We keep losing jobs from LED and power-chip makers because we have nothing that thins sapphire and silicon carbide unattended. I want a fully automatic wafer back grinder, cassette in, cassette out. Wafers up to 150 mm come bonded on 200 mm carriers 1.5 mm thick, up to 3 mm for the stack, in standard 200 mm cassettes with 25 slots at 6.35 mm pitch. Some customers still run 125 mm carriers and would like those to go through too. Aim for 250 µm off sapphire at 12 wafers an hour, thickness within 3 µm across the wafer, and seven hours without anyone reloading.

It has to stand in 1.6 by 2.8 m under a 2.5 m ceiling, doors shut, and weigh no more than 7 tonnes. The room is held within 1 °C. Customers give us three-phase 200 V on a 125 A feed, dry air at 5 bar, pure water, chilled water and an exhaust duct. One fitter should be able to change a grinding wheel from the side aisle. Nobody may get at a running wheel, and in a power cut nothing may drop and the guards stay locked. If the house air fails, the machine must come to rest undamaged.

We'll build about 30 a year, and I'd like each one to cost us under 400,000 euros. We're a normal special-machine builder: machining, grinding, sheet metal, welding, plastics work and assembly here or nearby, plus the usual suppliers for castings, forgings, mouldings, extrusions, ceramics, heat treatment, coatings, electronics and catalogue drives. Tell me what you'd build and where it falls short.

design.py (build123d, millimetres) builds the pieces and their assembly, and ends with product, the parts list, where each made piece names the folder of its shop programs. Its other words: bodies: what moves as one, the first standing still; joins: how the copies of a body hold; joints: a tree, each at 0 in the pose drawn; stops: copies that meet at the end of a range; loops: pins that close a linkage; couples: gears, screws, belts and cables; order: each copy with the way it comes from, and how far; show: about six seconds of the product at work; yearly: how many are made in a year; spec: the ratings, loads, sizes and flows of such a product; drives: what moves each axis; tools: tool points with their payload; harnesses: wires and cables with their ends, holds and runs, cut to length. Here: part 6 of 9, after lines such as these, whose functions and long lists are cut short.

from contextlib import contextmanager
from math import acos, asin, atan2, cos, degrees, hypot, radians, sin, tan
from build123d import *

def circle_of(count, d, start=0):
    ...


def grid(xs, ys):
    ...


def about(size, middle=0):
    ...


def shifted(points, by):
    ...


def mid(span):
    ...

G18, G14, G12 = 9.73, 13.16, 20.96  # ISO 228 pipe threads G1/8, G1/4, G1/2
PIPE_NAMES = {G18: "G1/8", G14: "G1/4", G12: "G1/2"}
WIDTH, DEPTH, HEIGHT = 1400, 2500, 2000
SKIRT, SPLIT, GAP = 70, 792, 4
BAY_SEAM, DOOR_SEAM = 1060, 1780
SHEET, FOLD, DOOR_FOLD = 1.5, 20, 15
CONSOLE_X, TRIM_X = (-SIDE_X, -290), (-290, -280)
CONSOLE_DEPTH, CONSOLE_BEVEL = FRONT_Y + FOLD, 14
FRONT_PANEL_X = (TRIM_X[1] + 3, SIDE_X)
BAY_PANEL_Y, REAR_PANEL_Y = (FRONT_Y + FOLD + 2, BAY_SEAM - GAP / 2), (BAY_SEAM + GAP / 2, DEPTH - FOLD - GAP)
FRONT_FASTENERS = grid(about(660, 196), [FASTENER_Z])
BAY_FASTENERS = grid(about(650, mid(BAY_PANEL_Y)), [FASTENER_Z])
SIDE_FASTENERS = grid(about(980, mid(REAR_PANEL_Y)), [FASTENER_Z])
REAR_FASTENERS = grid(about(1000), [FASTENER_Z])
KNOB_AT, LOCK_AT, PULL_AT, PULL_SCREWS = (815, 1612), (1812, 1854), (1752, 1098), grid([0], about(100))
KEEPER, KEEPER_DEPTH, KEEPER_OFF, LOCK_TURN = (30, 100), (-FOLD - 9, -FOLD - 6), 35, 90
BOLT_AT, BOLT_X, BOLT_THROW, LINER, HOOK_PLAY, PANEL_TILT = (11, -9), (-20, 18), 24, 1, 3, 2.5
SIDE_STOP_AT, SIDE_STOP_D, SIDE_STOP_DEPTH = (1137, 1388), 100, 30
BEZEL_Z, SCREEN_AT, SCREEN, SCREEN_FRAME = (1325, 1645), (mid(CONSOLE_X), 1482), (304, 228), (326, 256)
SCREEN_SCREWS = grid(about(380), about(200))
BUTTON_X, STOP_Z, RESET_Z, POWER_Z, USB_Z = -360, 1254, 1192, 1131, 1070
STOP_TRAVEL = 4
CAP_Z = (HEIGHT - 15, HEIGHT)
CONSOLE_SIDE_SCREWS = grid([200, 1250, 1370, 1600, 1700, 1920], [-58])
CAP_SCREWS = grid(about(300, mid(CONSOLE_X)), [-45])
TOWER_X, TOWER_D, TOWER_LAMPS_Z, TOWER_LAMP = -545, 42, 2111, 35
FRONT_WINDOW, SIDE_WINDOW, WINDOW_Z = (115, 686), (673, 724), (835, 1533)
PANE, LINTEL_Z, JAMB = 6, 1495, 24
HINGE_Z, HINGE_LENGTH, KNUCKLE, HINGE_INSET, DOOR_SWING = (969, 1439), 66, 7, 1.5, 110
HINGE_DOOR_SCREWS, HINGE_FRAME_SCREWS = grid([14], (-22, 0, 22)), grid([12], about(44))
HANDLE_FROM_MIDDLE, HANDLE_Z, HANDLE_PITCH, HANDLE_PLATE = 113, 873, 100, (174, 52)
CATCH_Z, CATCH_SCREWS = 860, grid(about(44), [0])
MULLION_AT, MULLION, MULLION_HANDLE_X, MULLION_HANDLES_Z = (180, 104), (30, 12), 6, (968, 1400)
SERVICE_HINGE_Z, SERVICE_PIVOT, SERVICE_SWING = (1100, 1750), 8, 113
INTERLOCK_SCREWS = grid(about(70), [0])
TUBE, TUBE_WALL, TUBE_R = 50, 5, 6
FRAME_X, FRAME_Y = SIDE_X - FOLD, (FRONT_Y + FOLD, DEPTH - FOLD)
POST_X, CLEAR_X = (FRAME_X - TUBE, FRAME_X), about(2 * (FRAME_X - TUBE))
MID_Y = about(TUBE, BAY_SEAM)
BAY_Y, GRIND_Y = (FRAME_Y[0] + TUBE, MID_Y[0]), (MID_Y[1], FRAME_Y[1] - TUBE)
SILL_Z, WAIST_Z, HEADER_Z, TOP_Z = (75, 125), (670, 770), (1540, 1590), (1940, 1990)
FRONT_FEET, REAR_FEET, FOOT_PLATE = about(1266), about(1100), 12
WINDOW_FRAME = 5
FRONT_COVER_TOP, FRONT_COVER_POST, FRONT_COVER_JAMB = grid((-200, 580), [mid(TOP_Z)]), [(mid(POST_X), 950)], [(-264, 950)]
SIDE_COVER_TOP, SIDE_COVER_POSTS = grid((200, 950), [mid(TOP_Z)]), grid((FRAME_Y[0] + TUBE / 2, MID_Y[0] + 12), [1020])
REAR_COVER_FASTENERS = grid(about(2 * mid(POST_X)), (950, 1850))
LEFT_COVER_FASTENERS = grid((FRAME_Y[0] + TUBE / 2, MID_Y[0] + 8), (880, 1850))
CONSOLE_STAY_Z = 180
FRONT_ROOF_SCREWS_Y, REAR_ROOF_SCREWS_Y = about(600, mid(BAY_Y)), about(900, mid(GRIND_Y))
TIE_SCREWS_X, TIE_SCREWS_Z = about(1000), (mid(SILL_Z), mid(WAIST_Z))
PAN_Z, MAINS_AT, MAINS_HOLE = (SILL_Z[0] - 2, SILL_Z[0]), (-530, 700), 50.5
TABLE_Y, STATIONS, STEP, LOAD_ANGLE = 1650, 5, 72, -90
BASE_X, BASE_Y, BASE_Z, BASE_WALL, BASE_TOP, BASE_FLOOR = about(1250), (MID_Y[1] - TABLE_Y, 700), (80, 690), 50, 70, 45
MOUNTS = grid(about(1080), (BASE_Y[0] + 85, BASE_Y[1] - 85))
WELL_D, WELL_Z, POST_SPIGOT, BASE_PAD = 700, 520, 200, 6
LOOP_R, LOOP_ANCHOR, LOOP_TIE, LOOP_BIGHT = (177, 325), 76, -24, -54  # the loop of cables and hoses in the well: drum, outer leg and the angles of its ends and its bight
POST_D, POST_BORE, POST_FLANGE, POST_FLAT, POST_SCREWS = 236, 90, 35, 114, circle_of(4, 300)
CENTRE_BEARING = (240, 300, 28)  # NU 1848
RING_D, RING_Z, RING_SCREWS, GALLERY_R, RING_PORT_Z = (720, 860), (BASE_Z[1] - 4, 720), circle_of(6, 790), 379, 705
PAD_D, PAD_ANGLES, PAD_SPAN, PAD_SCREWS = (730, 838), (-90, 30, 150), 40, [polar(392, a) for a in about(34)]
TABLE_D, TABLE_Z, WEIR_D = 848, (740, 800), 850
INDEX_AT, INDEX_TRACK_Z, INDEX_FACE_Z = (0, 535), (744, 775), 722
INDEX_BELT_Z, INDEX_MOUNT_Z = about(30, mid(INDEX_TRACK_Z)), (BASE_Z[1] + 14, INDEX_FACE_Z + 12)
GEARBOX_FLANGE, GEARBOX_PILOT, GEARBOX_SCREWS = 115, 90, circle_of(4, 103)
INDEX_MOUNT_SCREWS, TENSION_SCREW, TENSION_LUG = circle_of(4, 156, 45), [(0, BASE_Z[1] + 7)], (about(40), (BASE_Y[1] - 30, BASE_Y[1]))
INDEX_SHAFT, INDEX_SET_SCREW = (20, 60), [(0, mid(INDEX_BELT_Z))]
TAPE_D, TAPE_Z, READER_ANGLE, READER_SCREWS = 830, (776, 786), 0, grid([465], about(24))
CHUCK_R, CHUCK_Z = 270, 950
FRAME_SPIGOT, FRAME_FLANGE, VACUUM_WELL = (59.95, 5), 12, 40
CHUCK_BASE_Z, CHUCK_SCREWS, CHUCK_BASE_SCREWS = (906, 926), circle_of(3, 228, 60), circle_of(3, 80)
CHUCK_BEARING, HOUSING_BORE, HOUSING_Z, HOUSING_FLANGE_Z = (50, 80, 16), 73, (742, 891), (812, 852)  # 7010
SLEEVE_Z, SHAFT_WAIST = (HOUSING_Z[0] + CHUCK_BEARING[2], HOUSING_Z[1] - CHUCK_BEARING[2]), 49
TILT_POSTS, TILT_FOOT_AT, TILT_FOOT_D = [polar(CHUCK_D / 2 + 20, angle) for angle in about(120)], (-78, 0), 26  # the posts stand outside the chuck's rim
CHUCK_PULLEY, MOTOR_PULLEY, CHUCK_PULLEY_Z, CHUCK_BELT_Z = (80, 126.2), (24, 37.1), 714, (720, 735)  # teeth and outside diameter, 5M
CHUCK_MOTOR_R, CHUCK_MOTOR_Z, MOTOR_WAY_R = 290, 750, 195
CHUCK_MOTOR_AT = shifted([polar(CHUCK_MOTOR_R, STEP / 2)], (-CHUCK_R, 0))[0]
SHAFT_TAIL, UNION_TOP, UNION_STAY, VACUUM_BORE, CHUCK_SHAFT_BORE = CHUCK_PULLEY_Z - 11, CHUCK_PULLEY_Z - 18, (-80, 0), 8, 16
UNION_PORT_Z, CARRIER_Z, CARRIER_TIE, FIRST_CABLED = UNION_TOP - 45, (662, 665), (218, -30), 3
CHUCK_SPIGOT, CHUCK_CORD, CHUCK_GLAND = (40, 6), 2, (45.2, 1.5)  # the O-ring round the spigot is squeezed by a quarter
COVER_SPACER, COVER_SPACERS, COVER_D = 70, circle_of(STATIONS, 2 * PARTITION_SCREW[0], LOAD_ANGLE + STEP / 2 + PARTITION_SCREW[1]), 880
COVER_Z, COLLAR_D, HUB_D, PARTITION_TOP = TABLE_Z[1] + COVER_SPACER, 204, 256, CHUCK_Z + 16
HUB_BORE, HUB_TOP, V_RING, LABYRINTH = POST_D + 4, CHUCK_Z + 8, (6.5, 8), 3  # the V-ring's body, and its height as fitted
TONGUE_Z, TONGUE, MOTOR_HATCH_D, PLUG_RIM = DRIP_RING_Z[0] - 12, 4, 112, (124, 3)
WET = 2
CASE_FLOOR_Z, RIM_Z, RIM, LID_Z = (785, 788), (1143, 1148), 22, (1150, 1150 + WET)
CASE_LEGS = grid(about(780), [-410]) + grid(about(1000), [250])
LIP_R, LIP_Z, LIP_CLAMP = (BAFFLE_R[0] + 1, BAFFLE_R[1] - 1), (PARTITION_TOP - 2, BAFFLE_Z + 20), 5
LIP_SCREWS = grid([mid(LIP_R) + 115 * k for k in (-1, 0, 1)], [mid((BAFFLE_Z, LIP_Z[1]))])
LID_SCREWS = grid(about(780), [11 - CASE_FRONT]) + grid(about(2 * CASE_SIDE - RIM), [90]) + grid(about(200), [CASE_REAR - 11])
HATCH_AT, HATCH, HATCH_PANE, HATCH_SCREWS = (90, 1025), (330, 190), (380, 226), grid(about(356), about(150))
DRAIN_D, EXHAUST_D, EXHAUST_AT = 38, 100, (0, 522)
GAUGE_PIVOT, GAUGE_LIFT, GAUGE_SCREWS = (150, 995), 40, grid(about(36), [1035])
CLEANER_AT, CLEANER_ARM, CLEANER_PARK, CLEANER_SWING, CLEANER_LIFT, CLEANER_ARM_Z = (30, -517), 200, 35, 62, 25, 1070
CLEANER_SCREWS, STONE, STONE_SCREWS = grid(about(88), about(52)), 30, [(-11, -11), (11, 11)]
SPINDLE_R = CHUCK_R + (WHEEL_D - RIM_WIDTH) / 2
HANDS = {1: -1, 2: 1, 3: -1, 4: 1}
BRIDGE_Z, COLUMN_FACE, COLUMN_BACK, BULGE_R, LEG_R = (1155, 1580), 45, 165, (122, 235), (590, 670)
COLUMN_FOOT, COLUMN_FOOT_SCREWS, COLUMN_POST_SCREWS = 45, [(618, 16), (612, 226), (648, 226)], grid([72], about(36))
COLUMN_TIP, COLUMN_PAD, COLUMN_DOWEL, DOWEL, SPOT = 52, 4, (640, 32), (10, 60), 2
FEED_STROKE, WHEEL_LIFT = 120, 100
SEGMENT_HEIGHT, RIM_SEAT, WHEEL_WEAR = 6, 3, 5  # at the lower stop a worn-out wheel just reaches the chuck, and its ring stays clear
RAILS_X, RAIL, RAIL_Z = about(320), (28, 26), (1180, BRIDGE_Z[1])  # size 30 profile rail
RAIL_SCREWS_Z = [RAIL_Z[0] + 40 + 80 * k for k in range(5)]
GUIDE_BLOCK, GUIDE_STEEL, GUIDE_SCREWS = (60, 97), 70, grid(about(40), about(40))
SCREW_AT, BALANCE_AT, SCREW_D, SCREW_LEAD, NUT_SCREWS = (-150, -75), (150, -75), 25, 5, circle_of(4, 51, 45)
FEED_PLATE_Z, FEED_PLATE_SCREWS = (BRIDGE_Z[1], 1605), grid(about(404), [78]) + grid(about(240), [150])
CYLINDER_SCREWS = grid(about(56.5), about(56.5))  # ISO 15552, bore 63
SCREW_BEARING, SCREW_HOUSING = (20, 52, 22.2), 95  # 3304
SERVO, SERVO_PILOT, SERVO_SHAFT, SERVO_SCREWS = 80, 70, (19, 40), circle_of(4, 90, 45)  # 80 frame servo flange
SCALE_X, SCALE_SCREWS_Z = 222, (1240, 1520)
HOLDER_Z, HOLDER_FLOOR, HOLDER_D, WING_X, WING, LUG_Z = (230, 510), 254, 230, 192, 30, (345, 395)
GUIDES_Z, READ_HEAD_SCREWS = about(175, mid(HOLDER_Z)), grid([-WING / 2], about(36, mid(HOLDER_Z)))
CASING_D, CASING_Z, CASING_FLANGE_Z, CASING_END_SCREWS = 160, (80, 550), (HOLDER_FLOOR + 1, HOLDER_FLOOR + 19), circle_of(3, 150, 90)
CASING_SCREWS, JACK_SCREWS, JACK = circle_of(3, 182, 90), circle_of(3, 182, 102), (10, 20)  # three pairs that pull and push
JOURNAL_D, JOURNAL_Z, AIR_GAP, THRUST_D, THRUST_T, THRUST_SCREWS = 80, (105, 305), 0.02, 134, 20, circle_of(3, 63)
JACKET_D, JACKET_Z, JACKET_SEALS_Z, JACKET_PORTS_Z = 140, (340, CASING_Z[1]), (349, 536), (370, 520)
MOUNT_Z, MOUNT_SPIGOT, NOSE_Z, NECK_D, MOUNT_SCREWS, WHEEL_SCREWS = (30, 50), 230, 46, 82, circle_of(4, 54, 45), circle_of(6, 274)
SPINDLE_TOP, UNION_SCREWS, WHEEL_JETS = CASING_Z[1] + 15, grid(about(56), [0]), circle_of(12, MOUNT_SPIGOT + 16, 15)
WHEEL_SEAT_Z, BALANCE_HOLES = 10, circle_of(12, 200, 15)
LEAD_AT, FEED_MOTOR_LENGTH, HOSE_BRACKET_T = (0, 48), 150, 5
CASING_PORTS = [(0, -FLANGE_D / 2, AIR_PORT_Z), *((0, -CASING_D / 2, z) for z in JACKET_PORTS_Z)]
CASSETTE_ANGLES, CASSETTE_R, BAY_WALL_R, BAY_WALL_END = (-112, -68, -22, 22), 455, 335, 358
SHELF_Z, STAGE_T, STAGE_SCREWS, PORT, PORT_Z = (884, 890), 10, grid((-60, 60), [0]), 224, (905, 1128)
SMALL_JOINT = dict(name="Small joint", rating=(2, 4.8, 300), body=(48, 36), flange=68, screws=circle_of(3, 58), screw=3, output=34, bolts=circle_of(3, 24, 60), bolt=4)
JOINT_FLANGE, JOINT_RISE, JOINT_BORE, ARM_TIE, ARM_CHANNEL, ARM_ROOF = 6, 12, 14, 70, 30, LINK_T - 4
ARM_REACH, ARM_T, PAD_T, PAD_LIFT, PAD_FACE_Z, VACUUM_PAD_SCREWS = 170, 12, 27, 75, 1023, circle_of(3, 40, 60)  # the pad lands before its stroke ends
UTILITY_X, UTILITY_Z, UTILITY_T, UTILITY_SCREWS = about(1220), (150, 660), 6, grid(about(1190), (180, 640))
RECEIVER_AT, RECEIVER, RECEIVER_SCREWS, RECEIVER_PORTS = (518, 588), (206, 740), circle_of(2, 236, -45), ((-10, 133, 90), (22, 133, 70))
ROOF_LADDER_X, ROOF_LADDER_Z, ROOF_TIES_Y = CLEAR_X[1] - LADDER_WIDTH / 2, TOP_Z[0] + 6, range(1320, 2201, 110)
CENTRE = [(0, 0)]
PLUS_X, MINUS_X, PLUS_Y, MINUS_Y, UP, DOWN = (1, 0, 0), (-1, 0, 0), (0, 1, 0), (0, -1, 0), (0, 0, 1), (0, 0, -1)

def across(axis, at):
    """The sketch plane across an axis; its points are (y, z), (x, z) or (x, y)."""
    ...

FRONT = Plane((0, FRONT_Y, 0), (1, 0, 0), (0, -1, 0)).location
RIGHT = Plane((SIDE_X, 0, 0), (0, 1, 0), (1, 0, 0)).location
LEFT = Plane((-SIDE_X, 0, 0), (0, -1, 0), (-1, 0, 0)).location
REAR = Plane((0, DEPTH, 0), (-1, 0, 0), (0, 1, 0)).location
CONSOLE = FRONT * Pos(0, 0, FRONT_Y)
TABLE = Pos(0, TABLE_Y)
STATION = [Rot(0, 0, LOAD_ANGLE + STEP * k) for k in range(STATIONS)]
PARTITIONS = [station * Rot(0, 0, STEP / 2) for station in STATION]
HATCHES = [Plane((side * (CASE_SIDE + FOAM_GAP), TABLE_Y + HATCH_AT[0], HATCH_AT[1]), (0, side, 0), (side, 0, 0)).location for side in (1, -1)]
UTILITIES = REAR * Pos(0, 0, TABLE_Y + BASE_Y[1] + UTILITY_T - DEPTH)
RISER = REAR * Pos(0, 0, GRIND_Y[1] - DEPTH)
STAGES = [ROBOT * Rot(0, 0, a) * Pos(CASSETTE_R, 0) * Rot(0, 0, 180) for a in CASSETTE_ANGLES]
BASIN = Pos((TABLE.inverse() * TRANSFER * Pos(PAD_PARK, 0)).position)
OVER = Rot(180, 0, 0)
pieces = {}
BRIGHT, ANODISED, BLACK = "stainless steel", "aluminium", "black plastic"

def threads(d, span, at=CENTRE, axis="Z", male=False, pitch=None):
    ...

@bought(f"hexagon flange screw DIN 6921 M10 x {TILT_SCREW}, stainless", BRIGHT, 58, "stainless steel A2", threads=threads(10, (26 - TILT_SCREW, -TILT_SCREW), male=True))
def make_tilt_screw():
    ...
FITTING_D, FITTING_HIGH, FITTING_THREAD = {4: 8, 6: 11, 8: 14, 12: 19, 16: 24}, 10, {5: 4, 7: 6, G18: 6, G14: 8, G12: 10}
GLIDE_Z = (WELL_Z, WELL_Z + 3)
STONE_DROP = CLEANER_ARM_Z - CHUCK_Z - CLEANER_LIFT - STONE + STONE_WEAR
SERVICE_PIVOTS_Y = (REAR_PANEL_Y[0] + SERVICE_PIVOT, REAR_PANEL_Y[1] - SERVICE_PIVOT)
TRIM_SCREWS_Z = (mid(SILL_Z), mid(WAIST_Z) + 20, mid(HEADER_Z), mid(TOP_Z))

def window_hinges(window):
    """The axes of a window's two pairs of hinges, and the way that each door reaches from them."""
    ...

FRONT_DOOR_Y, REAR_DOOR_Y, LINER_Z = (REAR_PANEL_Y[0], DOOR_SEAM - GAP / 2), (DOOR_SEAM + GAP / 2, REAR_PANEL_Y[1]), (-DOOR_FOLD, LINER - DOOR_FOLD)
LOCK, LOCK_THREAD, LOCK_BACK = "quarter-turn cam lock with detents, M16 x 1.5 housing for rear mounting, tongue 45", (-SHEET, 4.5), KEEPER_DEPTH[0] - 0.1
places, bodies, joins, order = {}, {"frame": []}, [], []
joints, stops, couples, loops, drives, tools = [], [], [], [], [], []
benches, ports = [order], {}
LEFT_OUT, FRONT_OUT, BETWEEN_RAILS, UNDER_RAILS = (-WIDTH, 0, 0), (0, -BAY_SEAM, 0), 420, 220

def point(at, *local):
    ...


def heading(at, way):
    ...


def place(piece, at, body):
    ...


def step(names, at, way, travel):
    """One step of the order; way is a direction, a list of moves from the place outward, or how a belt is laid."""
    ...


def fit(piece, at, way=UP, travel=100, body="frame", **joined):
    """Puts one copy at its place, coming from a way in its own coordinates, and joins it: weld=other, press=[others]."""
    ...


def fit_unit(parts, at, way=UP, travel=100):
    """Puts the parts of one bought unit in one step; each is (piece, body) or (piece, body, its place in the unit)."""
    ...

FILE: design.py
def screws(d, length, at, points=CENTRE, body="frame", kind="Cap", below=False, sunk=0, then=()):
    """Screws whose heads bear on the plane z = 0 of at, from above it or from below.
    sunk: how deep they lie in a counterbore or recess; then: the rest of their way out, in the machine's frame."""
    piece = f"{kind} screw M{d}x{length}"
    pieces[piece] = {"bought": f"{dict(Cap='ISO4762', Button='ISO7380', Set='ISO4026')[kind]} M{d}x{length}", "material": "stainless steel A2", "finish": BRIGHT}
    turn = OVER if below else Location()
    for p in points:
        seat, travel = at * Pos(*p) * turn, length + sunk + d + 2
        name = place(piece, seat, body)
        if then:
            step([name], Location(), [heading(seat, (0, 0, travel)), *then], travel)
        else:
            step([name], seat, UP, travel)


def fittings(thread, d, at, spots, out=UP, body="frame"):
    """Push-in fittings for a hose of d, in the tapped ports of a made piece."""
    name = PIPE_NAMES.get(thread, f"M{thread}")
    piece = f"Fitting {name.replace('/', '')}x{d}"
    pieces[piece] = {"bought": f"straight push-in fitting {name} for hose {d}, with sealing ring" + " and strainer" * (d > 12), "finish": BRIGHT,
                     "material": "stainless steel", "grams": round(thread * d / 7), "threads": threads(thread, (0, -FITTING_THREAD[thread]), male=True)}
    for spot in spots:
        ports[tuple(point(at, *spot))] = fit(piece, at * Plane(spot, z_dir=out).location, travel=15, body=body)


def level(z, axis="Z"):
    """The face across an axis: its z is +x, -y or +z."""
    return across(axis, z).location


@contextmanager
def bench(name, way=UP, travel=100, at=Location(), **more):
    """What is fitted inside is built aside, then put in as one."""
    benches.append([])
    yield
    steps = benches.pop()
    benches[-1].append({"group": name, "steps": steps})
    step(["@" + name], at, way, travel)
    benches[-1][-1].update(more)


def joint(name, kind, on, at, axis=UP, span=None, **more):
    """A joint that moves the body of the same name."""
    joints.append({"name": name, "type": kind, "on": on, "moves": name, "at": point(at, 0, 0, 0), "axis": heading(at, axis), **({"range": list(span)} if span else {}), **more})


def stop(name, value, *between):
    stops.append({"joint": name, "at": value, "between": list(between)})


def drive(name, by, rated, peak, speed, brake=False):
    drives.append({"joint": name, "by": list(by), "rated": rated, "peak": peak, "speed": speed, "brake": brake})


def fit_actuator(name, on, at, angle, size, span):
    """A hollow servo actuator on its flange, its output turned by angle; gives the face of that output."""
    unit = fit_unit([(f"{size['name']} case", on), (f"{size['name']} output", name, Rot(0, 0, angle))], at)
    screws(size["screw"], 4 * size["screw"], at * level(JOINT_FLANGE), size["screws"], on)
    joint(name, "hinge", on, at, span=span)
    drive(name, unit, *size["rating"])
    return at * Rot(0, 0, angle) * level(JOINT_RISE)


def fit_base():
    fit("Base", TABLE)
    for at in MOUNTS:
        fit("Base mount", TABLE * Pos(*at), DOWN, 60)
    fit("Utility plate", UTILITIES)
    screws(6, 16, UTILITIES, UTILITY_SCREWS)
    fit("Glide ring", TABLE, travel=250)
    anchor = TABLE * Rot(0, 0, LOOP_ANCHOR) * Pos(LOOP_R[1], 0)
    fit("Loop anchor", anchor, travel=200)
    screws(5, 16, anchor * level(GLIDE_Z[1] + WET), kind="Button", sunk=70)
    fit("Centre post", TABLE, travel=250)
    screws(16, 60, TABLE * level(WELL_Z + POST_FLANGE), POST_SCREWS)
    fit("Table ring", TABLE, travel=500)
    screws(10, 35, TABLE * level(RING_Z[1] - 15), RING_SCREWS)
    fittings(G18, 6, TABLE, [(0, -RING_D[1] / 2, RING_PORT_Z)], MINUS_Y)
    for angle in PAD_ANGLES:
        at = TABLE * Rot(0, 0, angle)
        fit("Air pad", at)
        screws(8, 25, at * level(TABLE_Z[0] - 10), PAD_SCREWS)


def fit_chuck_drive(k):
    at, chuck, rotor = TABLE * STATION[k] * Pos(CHUCK_R, 0), f"chuck {k + 1}", f"chuck motor {k + 1}"
    bearing = [("Chuck bearing inner", chuck), ("Chuck bearing outer", "index")]
    with bench(f"chuck spindle {k + 1}", travel=200):
        housing = fit("Chuck housing", at, body="index")
        for post in TILT_POSTS:
            fit("Tilt post", at * Pos(*post, TABLE_Z[1]), DOWN, body="index")
        _, upper = fit_unit(bearing, at * level(SLEEVE_Z[1]))
        fit("Chuck shaft", at, travel=230, body=chuck)
        fit("Bearing sleeve", at, DOWN, 200, chuck)
        _, lower = fit_unit(bearing, at * level(HOUSING_Z[0]), DOWN)
        joins.extend([outer, housing, "press"] for outer in (upper, lower))
    for spot in (TILT_FOOT_AT, *TILT_POSTS):
        fit("Tilt screw", at * Pos(*spot, HOUSING_FLANGE_Z[1]), body="index")
    fit("Chuck key", at, (1, 0, 0), 20, chuck)
    wheel = fit("Chuck pulley", at, DOWN, body=chuck)
    fit("Chuck locknut", at * level(CHUCK_PULLEY_Z - 9), DOWN, body=chuck)
    beside = at * Pos(*CHUCK_MOTOR_AT)
    motor = fit_unit([("Chuck motor case", "index"), ("Chuck motor shaft", rotor, Rot(0, 0, -90))], beside * level(CHUCK_MOTOR_Z) * OVER, DOWN, 200)
    screws(5, 16, beside * level(CHUCK_MOTOR_Z + 8), SERVO_SCREWS, "index", "Button")
    pinion = fit("Motor pulley", beside * Rot(0, 0, 90), DOWN, body=rotor)
    screws(5, 8, beside * level(17.5, "X"), [(0, CHUCK_BELT_Z[0] - 6.5)], rotor, "Set")
    belt = fit("Chuck belt", at, "wound", body="index")  # endless, slid on over the large pulley
    fit("Table spacer", at * Pos(*UNION_STAY, TABLE_Z[0]) * OVER, body="index")
    fit_unit([("Chuck union", "index"), ("Chuck union rotor", chuck)], at, DOWN)
    joint(chuck, "hinge", "index", at * level(HOUSING_Z[1]))
    joint(rotor, "hinge", "index", beside * level(CHUCK_MOTOR_Z))
    couples.append({"follows": rotor, "drive": chuck, "between": [pinion, wheel], "belt": belt})
    drive(chuck, motor, 7.5, 22, 1800)


def fit_turntable():
    with bench("turntable", travel=550):
        table = fit("Turntable", TABLE, body="index")
        for k in range(STATIONS):
            fit_chuck_drive(k)
        with bench("hose carrier", DOWN):  # TIG welded
            carrier = fit("Hose carrier", TABLE, body="index")
            fit("Loop drum", TABLE, DOWN, body="index", weld=carrier)
        screws(6, 20, TABLE * level(CARRIER_Z[0]), circle_of(STATIONS, 2 * (CHUCK_R + UNION_STAY[0]), LOAD_ANGLE), "index", below=True)
        fit("Encoder tape", TABLE, "wound", body="index", glue=table)
    inner, outer = fit_unit([("Centre bearing inner", "frame"), ("Centre bearing outer", "index")], TABLE * level(TABLE_Z[1] - CENTRE_BEARING[2]), travel=420)
    joins.extend([[inner, "Centre post-1", "press"], [outer, table, "press"]])  # it only centres
    at = TABLE * Pos(*INDEX_AT)
    with bench("index drive", travel=350):
        fit("Index mount", at)
        motor = fit_unit([("Index motor case", "frame"), ("Index motor shaft", "index motor")], at * level(INDEX_FACE_Z), DOWN)
        screws(6, 20, at * level(INDEX_MOUNT_Z[1]), GEARBOX_SCREWS)
        pulley = fit("Index pulley", at, body="index motor")
        screws(6, 10, at * level(-20, "Y"), INDEX_SET_SCREW, "index motor", "Set", sunk=25)
    screws(8, 30, at * level(INDEX_MOUNT_Z[0]), INDEX_MOUNT_SCREWS)
    belt = fit("Index belt", TABLE, "wound")
    screws(8, 90, TABLE * level(BASE_Y[1], "Y"), TENSION_SCREW, below=True)
    reader = TABLE * Rot(0, 0, READER_ANGLE)
    fit("Index reader", reader, (1, 0, 0), 220)
    screws(6, 16, reader * level(BASE_Z[1] + 6), READER_SCREWS)
    joint("index", "hinge", "frame", TABLE * level(TABLE_Z[1]), span=(0, STEP * (STATIONS - 1)))
    joint("index motor", "hinge", "frame", at * level(INDEX_FACE_Z))
    couples.append({"follows": "index motor", "drive": "index", "between": [pulley, table], "belt": belt})
    drive("index", motor, 234, 400, 90, True)


def fit_water_case():
    for at in CASE_LEGS:
        fit("Case leg", TABLE * Pos(*at, BASE_Z[1]))
    with bench("water case", travel=1050):  # TIG welded
        floor = fit("Case floor", TABLE)
        fit("Case weir", TABLE, weld=floor)
        right = fit("Right case wall", TABLE, weld=floor)
        left = fit("Left case wall", TABLE, travel=400, weld=[floor, right])
        fit("Rinse jet", TABLE, (0, 1, 0), 25, weld=left)
        basin = fit("Basin floor", TABLE * BASIN, MINUS_Y, weld=left)
        fit("Basin wall", TABLE * BASIN, MINUS_Y, weld=[basin, left, right])
        for at, wall in zip(HATCHES, (right, left)):
            fit("Hatch frame", at, DOWN, weld=wall)
        fit("Case rim", TABLE, weld=[left, right])
        for guard in ("Right belt guard", "Left belt guard"):
            fit(guard, TABLE, DOWN, weld=floor)
        fit("Drain pipe", TABLE, (0, 1, 0), weld=[left, right])
    for at in CASE_LEGS:
        fit("Sealing screw", TABLE * Pos(*at, CASE_FLOOR_Z[1]), travel=35)
    for at in COVER_SPACERS:
        fit("Table spacer", TABLE * Pos(*at, TABLE_Z[1]), body="index")
    with bench("table cover", travel=350):  # TIG welded
        cover = fit("Table cover", TABLE, body="index")
        fit("Cover skirt", TABLE, DOWN, body="index", weld=cover)
        fit("Cover hub", TABLE, body="index", weld=cover)
        for station in STATION:
            fit("Chuck collar", TABLE * station * Pos(CHUCK_R, 0), body="index", weld=cover)
    for at in PARTITIONS:
        fit("Motor hatch", TABLE * at * Pos(CHUCK_MOTOR_R, 0), travel=300, body="index", press=cover)
        fit("Table partition", TABLE * at, [(TONGUE + 1, 0, 0), (0, 0, 300)], body="index")
    screws(6, 12, TABLE * level(COVER_Z + 2 * WET), COVER_SPACERS, "index")
    fit("Hub seal", TABLE * level(HUB_TOP), travel=250, press="Centre post-1")
    fit("Drip ring", TABLE, travel=250, glue="Centre post-1")  # bedded in sealant
    for k, station in enumerate(STATION):
        at, chuck = TABLE * station * Pos(CHUCK_R, 0), f"chuck {k + 1}"
        fit("Chuck seal", at * level(CHUCK_BASE_Z[0] + CHUCK_GLAND[1] / 2), travel=280, body=chuck)
        fit("Chuck base", at, travel=280, body=chuck)
        screws(6, 25, at * level(CHUCK_BASE_Z[1] - 7), CHUCK_BASE_SCREWS, chuck)
        with bench(f"chuck table {k + 1}", travel=250):
            frame = fit("Chuck frame", at, body=chuck)
            plate = fit("Porous plate", at, body=chuck, glue=frame)
        screws(6, 20, at * level(CHUCK_BASE_Z[1] + FRAME_FLANGE), CHUCK_SCREWS, chuck)
        if k < 2:  # the first two wafers of a lot
            fit("Wafer", at * level(CHUCK_Z), travel=220, body=chuck, rests=plate)  # held by vacuum
        tools.append({"on": plate, "at": point(at, 0, 0, CHUCK_Z), "payload_kg": 0.45})
    for k in HANDS:
        at, fingers = TABLE * STATION[k], {"Rim finger": f"rim finger {k}", "Wafer finger": f"wafer finger {k}"}
        pivot = Pos(GAUGE_PIVOT[0], 0, GAUGE_PIVOT[1])
        head, *probes = fit_unit([("Gauge head", "frame"), *((*finger, pivot * Rot(0, -GAUGE_LIFT, 0)) for finger in fingers.items())], at, [(20, 0, 0), (0, 0, 220)])
        screws(5, 40, at * level(POST_FLAT + 30, "X"), GAUGE_SCREWS, sunk=20)
        for name, probe, side, further in zip(fingers.values(), probes, (1, -1), (0, 0.5)):  # the wafer's finger follows it down to the chuck
            joint(name, "hinge", "frame", at * pivot * Pos(0, 12 * side), PLUS_Y, (0, GAUGE_LIFT + further))
            drive(name, (head, probe), 0.2, 0.2, 60)
    fit("Lid seal", TABLE, glue="Case rim-1")
    with bench("case lid", travel=250):  # TIG welded
        lid = fit("Case lid", TABLE)
        fit("Exhaust duct", TABLE * Pos(*EXHAUST_AT), weld=lid)
        for partition, side in ((PARTITIONS[0], 1), (PARTITIONS[-1], -1)):
            at = TABLE * partition * Pos(0, side * WET)
            fit("Spray baffle", at, DOWN, weld=lid)
            fit("Baffle lip", at * Pos(0, side * WET), (0, side, 0), 20)
            fit("Lip clamp", at * Pos(0, side * (3 * WET + LIP_CLAMP) / 2), (0, side, 0), 20)
            screws(5, 10, at * level(-side * WET / 2, "Y"), LIP_SCREWS, kind="Button", below=side < 0)
    for at in LID_SCREWS:
        fit("Lid screw", TABLE * Pos(*at, LID_Z[1]), travel=20)


def fit_cleaner():
    at = TABLE * Pos(*CLEANER_AT)
    with bench("cleaner stand", [(0, 0, 5), (0, -200, 0)]):  # TIG welded
        fit("Cleaner stand", at, weld=fit("Cleaner foot", at))
    screws(6, 20, at * level(BASE_Z[1] + 8), CLEANER_SCREWS)
    arm = fit_actuator("cleaner swing", "frame", at * level(CLEANER_ARM_Z - JOINT_RISE), CLEANER_PARK, SMALL_JOINT, (0, CLEANER_SWING))
    end = arm * Pos(CLEANER_ARM, 0)
    with bench("cleaner arm", travel=200):
        fit("Cleaner arm", arm, body="cleaner swing")
        unit = fit_unit([("Stone cylinder", "cleaner swing"), ("Stone cylinder rod", "cleaner lift")], end, DOWN)
        screws(5, 20, end * level(ARM_T), STONE_SCREWS, "cleaner swing")
        fit("Cleaning stone", end * level(-STONE_DROP), DOWN, body="cleaner lift")
    screws(4, 20, arm * level(ARM_T), SMALL_JOINT["bolts"], "cleaner swing")
    joint("cleaner lift", "slide", "cleaner swing", end * level(-STONE_DROP / 2), span=(-CLEANER_LIFT, 0))
    for value in (-CLEANER_LIFT, 0):
        stop("cleaner lift", value, *unit)
    drive("cleaner lift", unit, 130, 130, 50)  # at 5 bar; its valve's regulator plate is set to 1.2 bar, for 20 N


def fit_spindle(k, at):
    feed, spindle = f"feed {k}", f"spindle {k}"
    with bench(f"air spindle {k}", travel=500):
        casing = fit("Spindle casing", at, body=feed)
        fit("Air bush", at * level(JOURNAL_Z[0]), DOWN, 130, feed, glue=casing)
        fit("Air bush", at * level(JOURNAL_Z[1]) * OVER, DOWN, 350, feed, glue=casing)
        shaft = fit("Spindle shaft", at, DOWN, 520, spindle)
        fit("Thrust disc", at, travel=300, body=spindle)
        screws(6, 25, at * level(JOURNAL_Z[1] + THRUST_T - 7), THRUST_SCREWS, spindle)
        with bench(f"jacket {k}", travel=260):
            jacket = fit("Water jacket", at, body=feed)
            for z, way in zip(JACKET_SEALS_Z, (DOWN, UP)):
                fit("Jacket seal", at * level(z), way, 20, feed)
        motor = fit_unit([("Spindle stator", feed), ("Spindle rotor", spindle)], at, travel=260)
        joins.extend([[motor[0], jacket, "press"], [motor[1], shaft, "press"]])  # the stator is shrunk in beforehand; the hot rotor goes on in the open casing, and is balanced there
        fit("Spindle cap", at, body=feed)
        screws(5, 25, at * level(SPINDLE_TOP), CASING_END_SCREWS, feed)
        fit("Cable gland", at * Pos(*LEAD_AT, SPINDLE_TOP), body=feed)
        fit_unit([("Spindle union", feed), ("Spindle union rotor", spindle)], at * level(SPINDLE_TOP))
        fit("Splash cover", at, DOWN, body=feed)
        screws(5, 25, at * level(CASING_Z[0] - 18), CASING_END_SCREWS, feed, below=True)
        for spot in JACK_SCREWS:
            fit("Jack screw", at * Pos(*spot, HOLDER_FLOOR + JACK[1]), travel=30, body=feed)
    screws(8, 35, at * level(CASING_FLANGE_Z[1]), CASING_SCREWS, feed)
    fittings(G18, 8, at, CASING_PORTS, MINUS_Y, feed)
    joint(spindle, "hinge", feed, at * level(mid(JOURNAL_Z)))
    drive(spindle, motor, 15, 22, 24000)


def fit_wheel(k, at):
    """Mount and wheel come in through the hatch on their side, under the raised head. The mount stays; the wheel, of 2.3 kg, is changed from below."""
    spindle = f"spindle {k}"
    x, y, _ = point(at, 0, 0, 0)
    side = 1 if x > 0 else -1
    aside = (side * 105, -75, 0) if y > TABLE_Y else (0, 75, 0)  # past the gauge's fingers
    way_in = [(0, 0, -58), aside, (side * 380 - x - aside[0], TABLE_Y + HATCH_AT[0] - y - aside[1], 0), (side * 500, 0, 0)]
    step([place("Wheel mount", at, spindle)], Location(), way_in, 0)
    screws(8, 35, at * level(MOUNT_Z[0] - 3), MOUNT_SCREWS, spindle, below=True, sunk=25, then=way_in[1:])
    with bench(f"wheel {k}", way_in):
        wheel = fit("Wheel ring", at, body=spindle)
        rim = fit("Diamond rim", at * level(-WHEEL_WEAR), DOWN, body=spindle, glue=wheel)
    screws(8, 35, at * level(WHEEL_SEAT_Z), WHEEL_SCREWS, spindle, below=True, sunk=9, then=way_in[1:])
    tools.append({"on": rim, "at": point(at, 0, 0, -WHEEL_WEAR), "payload_kg": 0})


def fit_head(k):
    hand, feed, screw = HANDS[k], f"feed {k}", f"feed screw {k}"
    named = "Left hand" if hand > 0 else "Right hand"
    station = TABLE * STATION[k]
    at = station * Pos(SPINDLE_R, 0) * Rot(0, 0, 90 - 90 * hand)
    head = at * level(CHUCK_Z + WHEEL_LIFT)
    drive_side, balance_side = (Pos(hand * x, y) for x, y in (SCREW_AT, BALANCE_AT))
    between_heads = [heading(at, (0, -85, 0)), heading(station * Rot(0, 0, -hand * STEP / 2), (500, 0, 0))]
    column = fit(f"{named} column", station, travel=1350)
    fit("Column dowel", station * Pos(COLUMN_DOWEL[0], hand * COLUMN_DOWEL[1], BASE_Z[1] + COLUMN_FOOT - DOWEL[1]), travel=85, press=column)
    screws(16, 70, station * level(BASE_Z[1] + COLUMN_FOOT), [(u, hand * v) for u, v in COLUMN_FOOT_SCREWS])
    screws(12, 65, station * level(BRIDGE_Z[0] + COLUMN_FOOT), COLUMN_POST_SCREWS)
    for x in RAILS_X:
        fit("Feed rail", at * Pos(x, 0), travel=420)
        screws(8, 30, at * level(COLUMN_FACE - 14, "Y"), grid([x], RAIL_SCREWS_Z), sunk=12)
        for z in GUIDES_Z:
            fit("Feed block", head * Pos(x, 0, z), travel=320, body=feed)
    holder = fit(f"{named} holder", head, travel=320, body=feed)
    screws(8, 40, head * level(-WING, "Y"), [q for guide in grid(RAILS_X, GUIDES_Z) for q in shifted(GUIDE_SCREWS, guide)], feed, sunk=74)
    fit("Feed scale", at * Pos(hand * SCALE_X, 0), travel=360)
    screws(4, 30, at * level(COLUMN_FACE - 22, "Y"), grid([hand * SCALE_X], SCALE_SCREWS_Z))
    edge = head * Plane((hand * WING_X, -WING / 2, mid(HOLDER_Z)), (0, 1, 0), (hand, 0, 0)).location
    fit("Scale reader", edge, body=feed)
    screws(4, 30, edge * level(22), grid([0], about(36)), feed)
    fit_spindle(k, head)
    top = at * drive_side * level(FEED_PLATE_Z[1])
    nut_seat = head * drive_side * level(LUG_Z[1])
    shaft, nut = fit_unit([("Feed screw", screw), ("Feed nut", feed, top.inverse() * nut_seat)], top, travel=420)
    screws(6, 20, nut_seat * level(10), NUT_SCREWS, feed)
    plate = fit("Feed plate", at, travel=150)
    screws(12, 45, at * level(FEED_PLATE_Z[1]), FEED_PLATE_SCREWS)
    inner, _ = fit_unit([("Screw bearing inner", screw), ("Screw bearing outer", "frame")], top)
    joins.append([inner, shaft, "press"])
    fit("Screw locknut", top * level(SCREW_BEARING[2]), body=screw)
    coupling = fit("Feed coupling", top, body=screw, clamp=shaft)
    fit("Screw housing", top)
    screws(8, 30, top * level(-16), CYLINDER_SCREWS, below=True, sunk=9, then=between_heads)
    motor = fit_unit([("Feed motor case", "frame"), ("Feed motor shaft", screw)], top * level(SCREW_HOUSING) * OVER, DOWN)
    joins.append([coupling, motor[1], "clamp"])
    screws(6, 20, top * level(SCREW_HOUSING + 8), SERVO_SCREWS)
    top = at * balance_side * level(FEED_PLATE_Z[1])
    fit_unit([("Balance cylinder", "frame"), ("Balance rod", feed, top.inverse() * head * balance_side * level(LUG_Z[1]))], top, travel=450)
    screws(8, 30, top * level(-16), CYLINDER_SCREWS[1:3], below=True, sunk=9, then=between_heads)  # its own pull presses it on the plate
    fit("Hose bracket", head, MINUS_Y, 70, feed)
    screws(5, 25, head * level(SPINDLE_TOP + 8 + HOSE_BRACKET_T), UNION_SCREWS, feed)
    fit_wheel(k, head)
    span = (-WHEEL_LIFT, FEED_STROKE - WHEEL_LIFT)
    joint(feed, "slide", "frame", head * level(mid(HOLDER_Z)), span=span)
    joint(screw, "hinge", "frame", at * drive_side * level(FEED_PLATE_Z[1]))
    stop(feed, span[0], holder, column)
    stop(feed, span[1], holder, plate)
    couples.append({"follows": screw, "drive": feed, "ratio": -360 / SCREW_LEAD, "between": [shaft, nut], "unit": True})
    drive(feed, motor, 2700, 8100, 50, True)


def fit_grinder():
    fit_base()
    fit_turntable()
    fit_water_case()
    fit_cleaner()
    for k in HANDS:
        fit_head(k)
    receiver = TABLE * Pos(*RECEIVER_AT, BASE_Z[1])
    fit("Air receiver", receiver, [(0, 0, 5), (200, 200, 0)])
    screws(10, 25, receiver * level(5), RECEIVER_SCREWS)
    for side, at in zip(("Right", "Left"), HATCHES):
        fit("Hatch seal", at, glue=f"{side} case wall-1")
        fit("Wheel hatch", at)
        for spot in HATCH_SCREWS:
            fit("Hatch screw", at * Pos(*spot, PANE), travel=25)


def fit_frame():
    rows = (FRAME_Y[0], MID_Y[0], GRIND_Y[1])
    sides = about(2 * mid(POST_X))
    feet = [Pos(x, y + TUBE / 2) for xs, y in ((FRONT_FEET, rows[0]), (REAR_FEET, rows[2])) for x in xs]
    with bench("welded frame", travel=2000):  # MAG welded in a jig, from the sills upward
        sills = [fit("Front sill", Pos(0, rows[0]))]
        side_sills = [fit("Side sill", Pos(x, 0), weld=sills[0]) for x in sides]
        sills += [fit(piece, Pos(0, y), weld=side_sills) for piece, y in (("Middle sill", rows[1]), ("Rear sill", rows[2]))]
        for k, at in enumerate(feet):
            fit("Foot plate", at, DOWN, weld=sills[k // 2 * 2])
        pan = fit("Floor pan", Location(), DOWN, weld=[*side_sills, sills[1]])
        fit("Mains bracket", Pos(*MAINS_AT), weld=pan)
        posts = [[fit(piece, Pos(x, y), weld=sill) for x, sill in zip(sides, under)]
                 for piece, y, under in zip(("Front post", "Middle post", "Rear post"), rows, ([sills[0]] * 2, side_sills, [sills[2]] * 2))]
        waists = [fit(piece, Pos(0, y), (0, -1, 0), weld=pair) for piece, y, pair in zip(("Front waist rail", "Middle waist rail", "Rear waist rail"), rows, posts)]
        bay_waists = [fit("Bay waist rail", Pos(x, 0), (x / abs(x), 0, 0), weld=[posts[0][k], posts[1][k]]) for k, x in enumerate(sides)]
        for k, x in enumerate(sides):
            fit("Side waist rail", Pos(x, 0), (x / abs(x), 0, 0), weld=[posts[1][k], posts[2][k]])
        for x, rail in zip(about(2 * ROOF_LADDER_X), bay_waists):
            fit("Bay ladder", Pos(x, 0), weld=rail)
        fit("Post ladder", Location(), PLUS_X, weld=posts[0][0])
        windows = [fit("Front window frame", FRONT, weld=[waists[0], posts[0][1]]), fit("Side window frame", RIGHT, weld=[bay_waists[1], posts[0][1], posts[1][1]])]
        shelf = fit("Cassette shelf", Location(), travel=1150, weld=windows)
        wall = fit("Bay wall", Location(), travel=1250, weld=[shelf, *windows])
        fit("Mullion", Pos(*MULLION_AT), travel=1150, weld=shelf)
        ceiling = fit("Bay ceiling", Location(), travel=500, weld=wall)
        uppers = ("Upper front rail", "Upper cross rail", "Upper cross rail")
        for piece, y, pair in zip(uppers, rows[:2], posts):
            fit(piece, Pos(0, y, mid(HEADER_Z)), travel=500, weld=[*pair, ceiling])
        headers = [fit("Bay header", Pos(x, 0), travel=500, weld=[posts[0][k], posts[1][k], ceiling]) for k, x in enumerate(sides)]
        tops = [fit("Top side rail", Pos(x, 0), weld=[row[k] for row in posts]) for k, x in enumerate(sides)]
        crosses = [fit(piece, Pos(0, y, mid(TOP_Z)), weld=pair) for piece, y, pair in zip(uppers, rows, (posts[0], tops, posts[2]))]
        fit("Bulkhead", Location(), (0, 1, 0), weld=[waists[1], crosses[1]])
        for x, top in zip(about(2 * ROOF_LADDER_X), tops):
            fit("Roof ladder", Pos(x, 0), DOWN, weld=[top, crosses[2]])
        riser = fit("Riser ladder", RISER, DOWN, weld=[waists[2], crosses[2]])
        fit("Cross ladder", RISER, DOWN, weld=[riser, posts[2][0]])
        for (face, way), top in zip(SIDES.values(), tops):
            fit("Lock keeper", face * Pos(way * (LOCK_AT[0] + KEEPER_OFF), TOP_Z[0] - KEEPER[1] / 2), weld=top)
        fit("Lock keeper", RIGHT * Pos(KNOB_AT[0] + KEEPER_OFF, HEADER_Z[1] + KEEPER[1] / 2), weld=headers[1])
        for at, upright in zip(SIDE_STOPS, posts[1]):
            fit("Stop bracket", at, weld=upright)
        for (name, hinges), upright in zip(SERVICE_HINGES.items(), (row[k] for k in (0, 1) for row in posts[1:])):
            for at in hinges:
                joins.append([fit_unit([("Service hinge leaf", "frame"), ("Service hinge knuckle", name)], at)[0], upright, "weld"])
        for at in feet:
            fit("Levelling foot", at, DOWN)
    for z in TIE_SCREWS_Z:
        screws(10, 25, level(MID_Y[1] - TUBE_WALL, "Y"), grid(TIE_SCREWS_X, [z]), sunk=TUBE, then=[(0, 0, BETWEEN_RAILS - z), FRONT_OUT])


SIDE_STOPS = (LEFT * Pos(-SIDE_STOP_AT[0], SIDE_STOP_AT[1]) * Rot(0, 0, 180), RIGHT * Pos(*SIDE_STOP_AT))
SIDES = {"left": (LEFT, -1), "right": (RIGHT, 1)}
SERVICE_HINGES = {f"{side} {end} door": [face * Pos(way * y, z, -SERVICE_PIVOT) * Rot(0, 0, 90 - 90 * way * reach) for z in SERVICE_HINGE_Z]
                  for side, (face, way) in SIDES.items() for end, y, reach in zip(("front", "rear"), SERVICE_PIVOTS_Y, (1, -1))}


def fit_nutted(piece, at, nut):
    fit(piece, at, travel=60)
    fit(nut, at * level(-SHEET) * OVER, travel=90)


def fit_lock(name, at, on="frame", way=DOWN):
    """From behind a shut cover, its tongue behind the keeper; gives the cam."""
    unit = fit_unit([("Door lock", on), ("Lock cam", name)], at, way)
    fit("Lock bezel", at, travel=30, body=on)
    joint(name, "hinge", on, at * level(LOCK_BACK / 2), span=(0, LOCK_TURN), holds_by=unit)
    for end in (0, LOCK_TURN):
        stop(name, end, *unit)
    return unit[1]


def fit_stop_button(name, at, wall):
    unit = fit_unit([("Stop switch", "frame"), ("Stop mushroom", name)], at, travel=90)
    fit("Ring nut", at * level(-wall) * OVER, travel=220)
    joint(name, "slide", "frame", at, DOWN, (0, STOP_TRAVEL), holds_by=unit)
    for end in (0, STOP_TRAVEL):
        stop(name, end, *unit)


def fit_console():
    stays = grid([-mid(POST_X)], (CONSOLE_STAY_Z, FRONT_COVER_POST[0][1]))
    screen = CONSOLE * Pos(*SCREEN_AT)
    with bench("console", at=CONSOLE):
        fit("Console trim", CONSOLE)
        with bench("lower console", at=CONSOLE):
            lower = fit("Lower console panel", CONSOLE)
            for at in stays:
                fit("Console stay", CONSOLE * Pos(*at), DOWN, weld=lower)
        with bench("bezel", at=CONSOLE):
            bezel = fit("Screen bezel", CONSOLE)
            for at in SCREEN_SCREWS:
                fit("Weld boss", screen * Pos(*at), DOWN, weld=bezel)
        fit("Upper console panel", CONSOLE)
        screws(5, 8, CONSOLE * level(CONSOLE_X[1] - SHEET, "X"), CONSOLE_SIDE_SCREWS, kind="Button", below=True)
        fit("Console cap", CONSOLE)
        screws(5, 8, CONSOLE * level(CAP_Z[0] - SHEET, "Y"), CAP_SCREWS, kind="Button")
        fit_unit([("Monitor", "frame"), ("Monitor glass", "frame")], screen, DOWN)
        screws(5, 10, screen * level(-FOLD - 2), SCREEN_SCREWS, kind="Button", below=True)
        fit_stop_button("front stop", CONSOLE * Pos(BUTTON_X, STOP_Z), SHEET)
        fit_nutted("Buzzer", CONSOLE * Pos(BUTTON_X, RESET_Z), "Stem nut")
        fit_unit([("Power switch", "frame"), ("Power lens", "frame")], CONSOLE * Pos(BUTTON_X, POWER_Z))
        fit("Ring nut", CONSOLE * Pos(BUTTON_X, POWER_Z, -SHEET) * OVER)
        fit("Usb socket", CONSOLE * Pos(BUTTON_X, USB_Z), snap=lower)
    for x, z in grid([mid(TRIM_X)], TRIM_SCREWS_Z) + stays:
        under_deck = [(0, 300, 0), (0, 0, BETWEEN_RAILS - z), LEFT_OUT] * (z < WAIST_Z[1] and x > CLEAR_X[0])
        screws(5, 12, CONSOLE * level(-CONSOLE_DEPTH - TUBE_WALL), [(x, z)], below=True, sunk=TUBE, then=under_deck)


def left_of(span):
    """Where a right-side cover that spans these y lies on the left side."""
    return LEFT * Pos(-2 * mid(span), 0)


def fit_fasteners(at, points):
    for p in points:
        fit("Panel fastener", at * Pos(*p), travel=40)


def fit_bossed_cover(piece, face, bosses):
    with bench(piece.lower(), at=face):
        cover = fit(piece, face)
        for p in bosses:
            fit("Weld boss", face * Pos(*p), DOWN, weld=cover)

def fit_covers():
    in_tube = level(-FOLD - TUBE_WALL)
    fit_bossed_cover("Upper front cover", FRONT, FRONT_COVER_TOP + FRONT_COVER_POST + FRONT_COVER_JAMB)
    screws(5, 12, FRONT * in_tube, FRONT_COVER_TOP, below=True, sunk=TUBE)
    screws(5, 12, FRONT * in_tube, FRONT_COVER_POST, below=True, sunk=TUBE, then=[(0, 500, 0), (200, 0, 0)])
    screws(5, 16, FRONT * level(-FOLD - WINDOW_FRAME), FRONT_COVER_JAMB, below=True, sunk=60)
    fit_bossed_cover("Right bay cover", RIGHT, SIDE_COVER_TOP + SIDE_COVER_POSTS)
    screws(5, 12, RIGHT * in_tube, SIDE_COVER_TOP, below=True, sunk=TUBE)
    screws(5, 12, RIGHT * in_tube, SIDE_COVER_POSTS[:1], below=True, sunk=TUBE, then=[(-280, 0, 0), (0, -200, 0)])
    screws(5, 12, RIGHT * in_tube, SIDE_COVER_POSTS[1:], below=True, sunk=TUBE, then=[(-500, 0, 300), (0, -200, 0), LEFT_OUT])
    knob = RIGHT * Pos(*KNOB_AT)
    fit("Cover knob", knob, body="cover lock", press=fit_lock("cover lock", knob))
    for piece, face, points in (("Left bay cover", LEFT, [(-y, z) for y, z in LEFT_COVER_FASTENERS]), ("Upper rear panel", REAR, REAR_COVER_FASTENERS)):
        fit(piece, face)
        fit_fasteners(face, points)


def fit_lower_panels():
    for k, (piece, at, span, points) in enumerate([
            ("Lower front panel", FRONT, FRONT_PANEL_X, FRONT_FASTENERS), ("Lower rear panel", REAR, about(WIDTH), REAR_FASTENERS),
            ("Lower bay panel", RIGHT, BAY_PANEL_Y, BAY_FASTENERS), ("Isolator panel", left_of(BAY_PANEL_Y), BAY_PANEL_Y, BAY_FASTENERS),
            ("Lower side panel", RIGHT, REAR_PANEL_Y, SIDE_FASTENERS), ("Lower side panel", left_of(REAR_PANEL_Y), REAR_PANEL_Y, SIDE_FASTENERS)]):
        tipped = {"at": point(at, mid(span), SKIRT, -FOLD), "axis": heading(at, PLUS_X), "angle": PANEL_TILT}
        with bench(f"lower panel {k + 1}", [(0, 9, 0), (0, 0, 100)], at=at, turn=tipped):
            panel = fit(piece, at)
            fit("Panel hook", at * Pos(mid(span), 0), DOWN, weld=panel)
            if k == 0:
                fit("Cover rest", FRONT, (0, 1, 0), weld=panel)
        fit_fasteners(at, points)


def fit_roof():
    for piece, rows in (("Front roof", FRONT_ROOF_SCREWS_Y), ("Rear roof", REAR_ROOF_SCREWS_Y)):
        fit(piece, Location())
        screws(5, 8, level(TOP_Z[1] + 2), grid(about(2 * mid(POST_X)), rows), kind="Button")
    tower = Pos(TOWER_X, FRAME_Y[0] + TUBE / 2)
    fit_unit([(piece, "frame") for piece in ("Tower body", "Green lens", "Amber lens", "Red lens")], tower)
    fit("Stem nut", tower * level(TOP_Z[0]) * OVER, travel=30)


def fit_switches():
    for (side, (face, way)), button in zip(SIDES.items(), SIDE_STOPS):
        fit("Stop cup", button)
        fit_stop_button(f"{side} stop", button * level(3 - SIDE_STOP_DEPTH), 5)
        at = face * Pos(way * DOOR_SEAM, mid(TOP_Z))
        unit = fit_unit([("Door interlock", "frame"), ("Interlock bolt", f"{side} bolt")], at)
        screws(5, 16, at * level(8 - FOLD), INTERLOCK_SCREWS)
        joint(f"{side} bolt", "slide", "frame", at * Pos(BOLT_X[0], *BOLT_AT), MINUS_X, (0, BOLT_THROW), holds_by=unit)
        for end in (0, BOLT_THROW):
            stop(f"{side} bolt", end, *unit)
    for at, angle in zip(STAGES, CASSETTE_ANGLES):
        step([place("Cassette sensor", at * level(SHELF_Z[1]), "frame")], Location(), through_window(angle), 0)
    for face, window in ((FRONT, FRONT_WINDOW), (RIGHT, SIDE_WINDOW)):
        at = face * Pos(window[0], CATCH_Z)
        fit("Door catch", at)
        screws(4, 12, at * level(7 - FOLD), CATCH_SCREWS)


def fit_service_doors():
    for k, (name, hinges) in enumerate(SERVICE_HINGES.items()):
        side, end, _ = name.split()
        (face, way), released = SIDES[side], {f"{side} bolt": BOLT_THROW}
        with bench(name, at=face, aside={f"Interlock bolt-{k // 2 + 1}": heading(face, (-BOLT_THROW, 0, 0))}):
            door = fit(name.capitalize(), face, body=name, weld=[f"Service hinge knuckle-{2 * k + n}" for n in (1, 2)])
            inside = face * level(mid(LINER_Z)) * Rot(0, 90 - 90 * way, 0) * level(-mid(LINER_Z))
            fit(f"{end.capitalize()} door liner", inside, (0, 0, -way), body=name, weld=door)
            if end == "front":
                pull_at = face * Pos(way * PULL_AT[0], PULL_AT[1])
                fit("Door pull", pull_at, body=name)
                screws(5, 10, pull_at * level(-SHEET), PULL_SCREWS, name, "Button", below=True, sunk=DOOR_FOLD)
        if end == "rear":
            fit_lock(f"{side} lock", face * Pos(way * LOCK_AT[0], LOCK_AT[1]) * Rot(0, 0, 90 - 90 * way), name, [(0, 0, -260), (0, way * 300, 0)])
            released[f"{side} lock"] = LOCK_TURN
        joint(name, "hinge", "frame", hinges[0], MINUS_Y, (0, SERVICE_SWING), holds_by="hand", after=released)
        stop(name, 0, door, f"Door interlock-{k // 2 + 1}")
        stop(name, SERVICE_SWING, door, f"Service hinge leaf-{2 * k + 1}")


def fit_clear_doors():
    for side, face, window, catch in (("Front", FRONT, FRONT_WINDOW, "Door catch-1"), ("Side", RIGHT, SIDE_WINDOW, "Door catch-2")):
        for k, (x, way) in enumerate(window_hinges(window)):
            name = f"{side.lower()} door {k + 1}"
            hinges = [face * Pos(x, z, KNUCKLE / 2) * Rot(0, 0, 90 - 90 * way) for z in HINGE_Z]
            middle, outward = face * Pos(window[0], 0), Rot(0, 90 + 90 * way, 0)
            handle = middle * Pos(-way * HANDLE_FROM_MIDDLE, HANDLE_Z)
            units = []
            for at in hinges:
                units.append(fit_unit([("Window hinge leaf", "frame"), ("Window hinge flap", name)], at))
                screws(4, 10, at * level(-KNUCKLE / 2 - FOLD - WINDOW_FRAME), HINGE_FRAME_SCREWS, kind="Button", below=True,
                       then=[heading(at, (30, 0, 0)), heading(at, (0, 0, 150))])
            swung = {"at": point(hinges[0], 21, 0, -KNUCKLE / 2), "axis": heading(hinges[0], (0, -1, 0)), "angle": 5}
            with bench(name, [(22, 0, 1.8), (0, 0, 100)], at=hinges[0], turn=swung):
                door = fit(f"{side} clear door", middle * level(-PANE / 2) * outward, body=name)
                fit("Handle plate", middle * level(SHEET / 2) * outward, (0, 0, -way), body=name)
                fit("Bow handle", handle * level(SHEET), body=name)
                screws(4, 16, handle * level(-PANE), grid(about(HANDLE_PITCH), [0]), name, "Button", below=True)
            for at in hinges:
                screws(3, 8, at * level(2 - KNUCKLE / 2), HINGE_DOOR_SCREWS, name, "Button")
            joint(name, "hinge", "frame", hinges[0], (0, -1, 0), (0, DOOR_SWING), holds_by="hand")  # shut, the catch's magnet holds it
            stop(name, 0, door, catch)
            stop(name, DOOR_SWING, door, units[0][0])
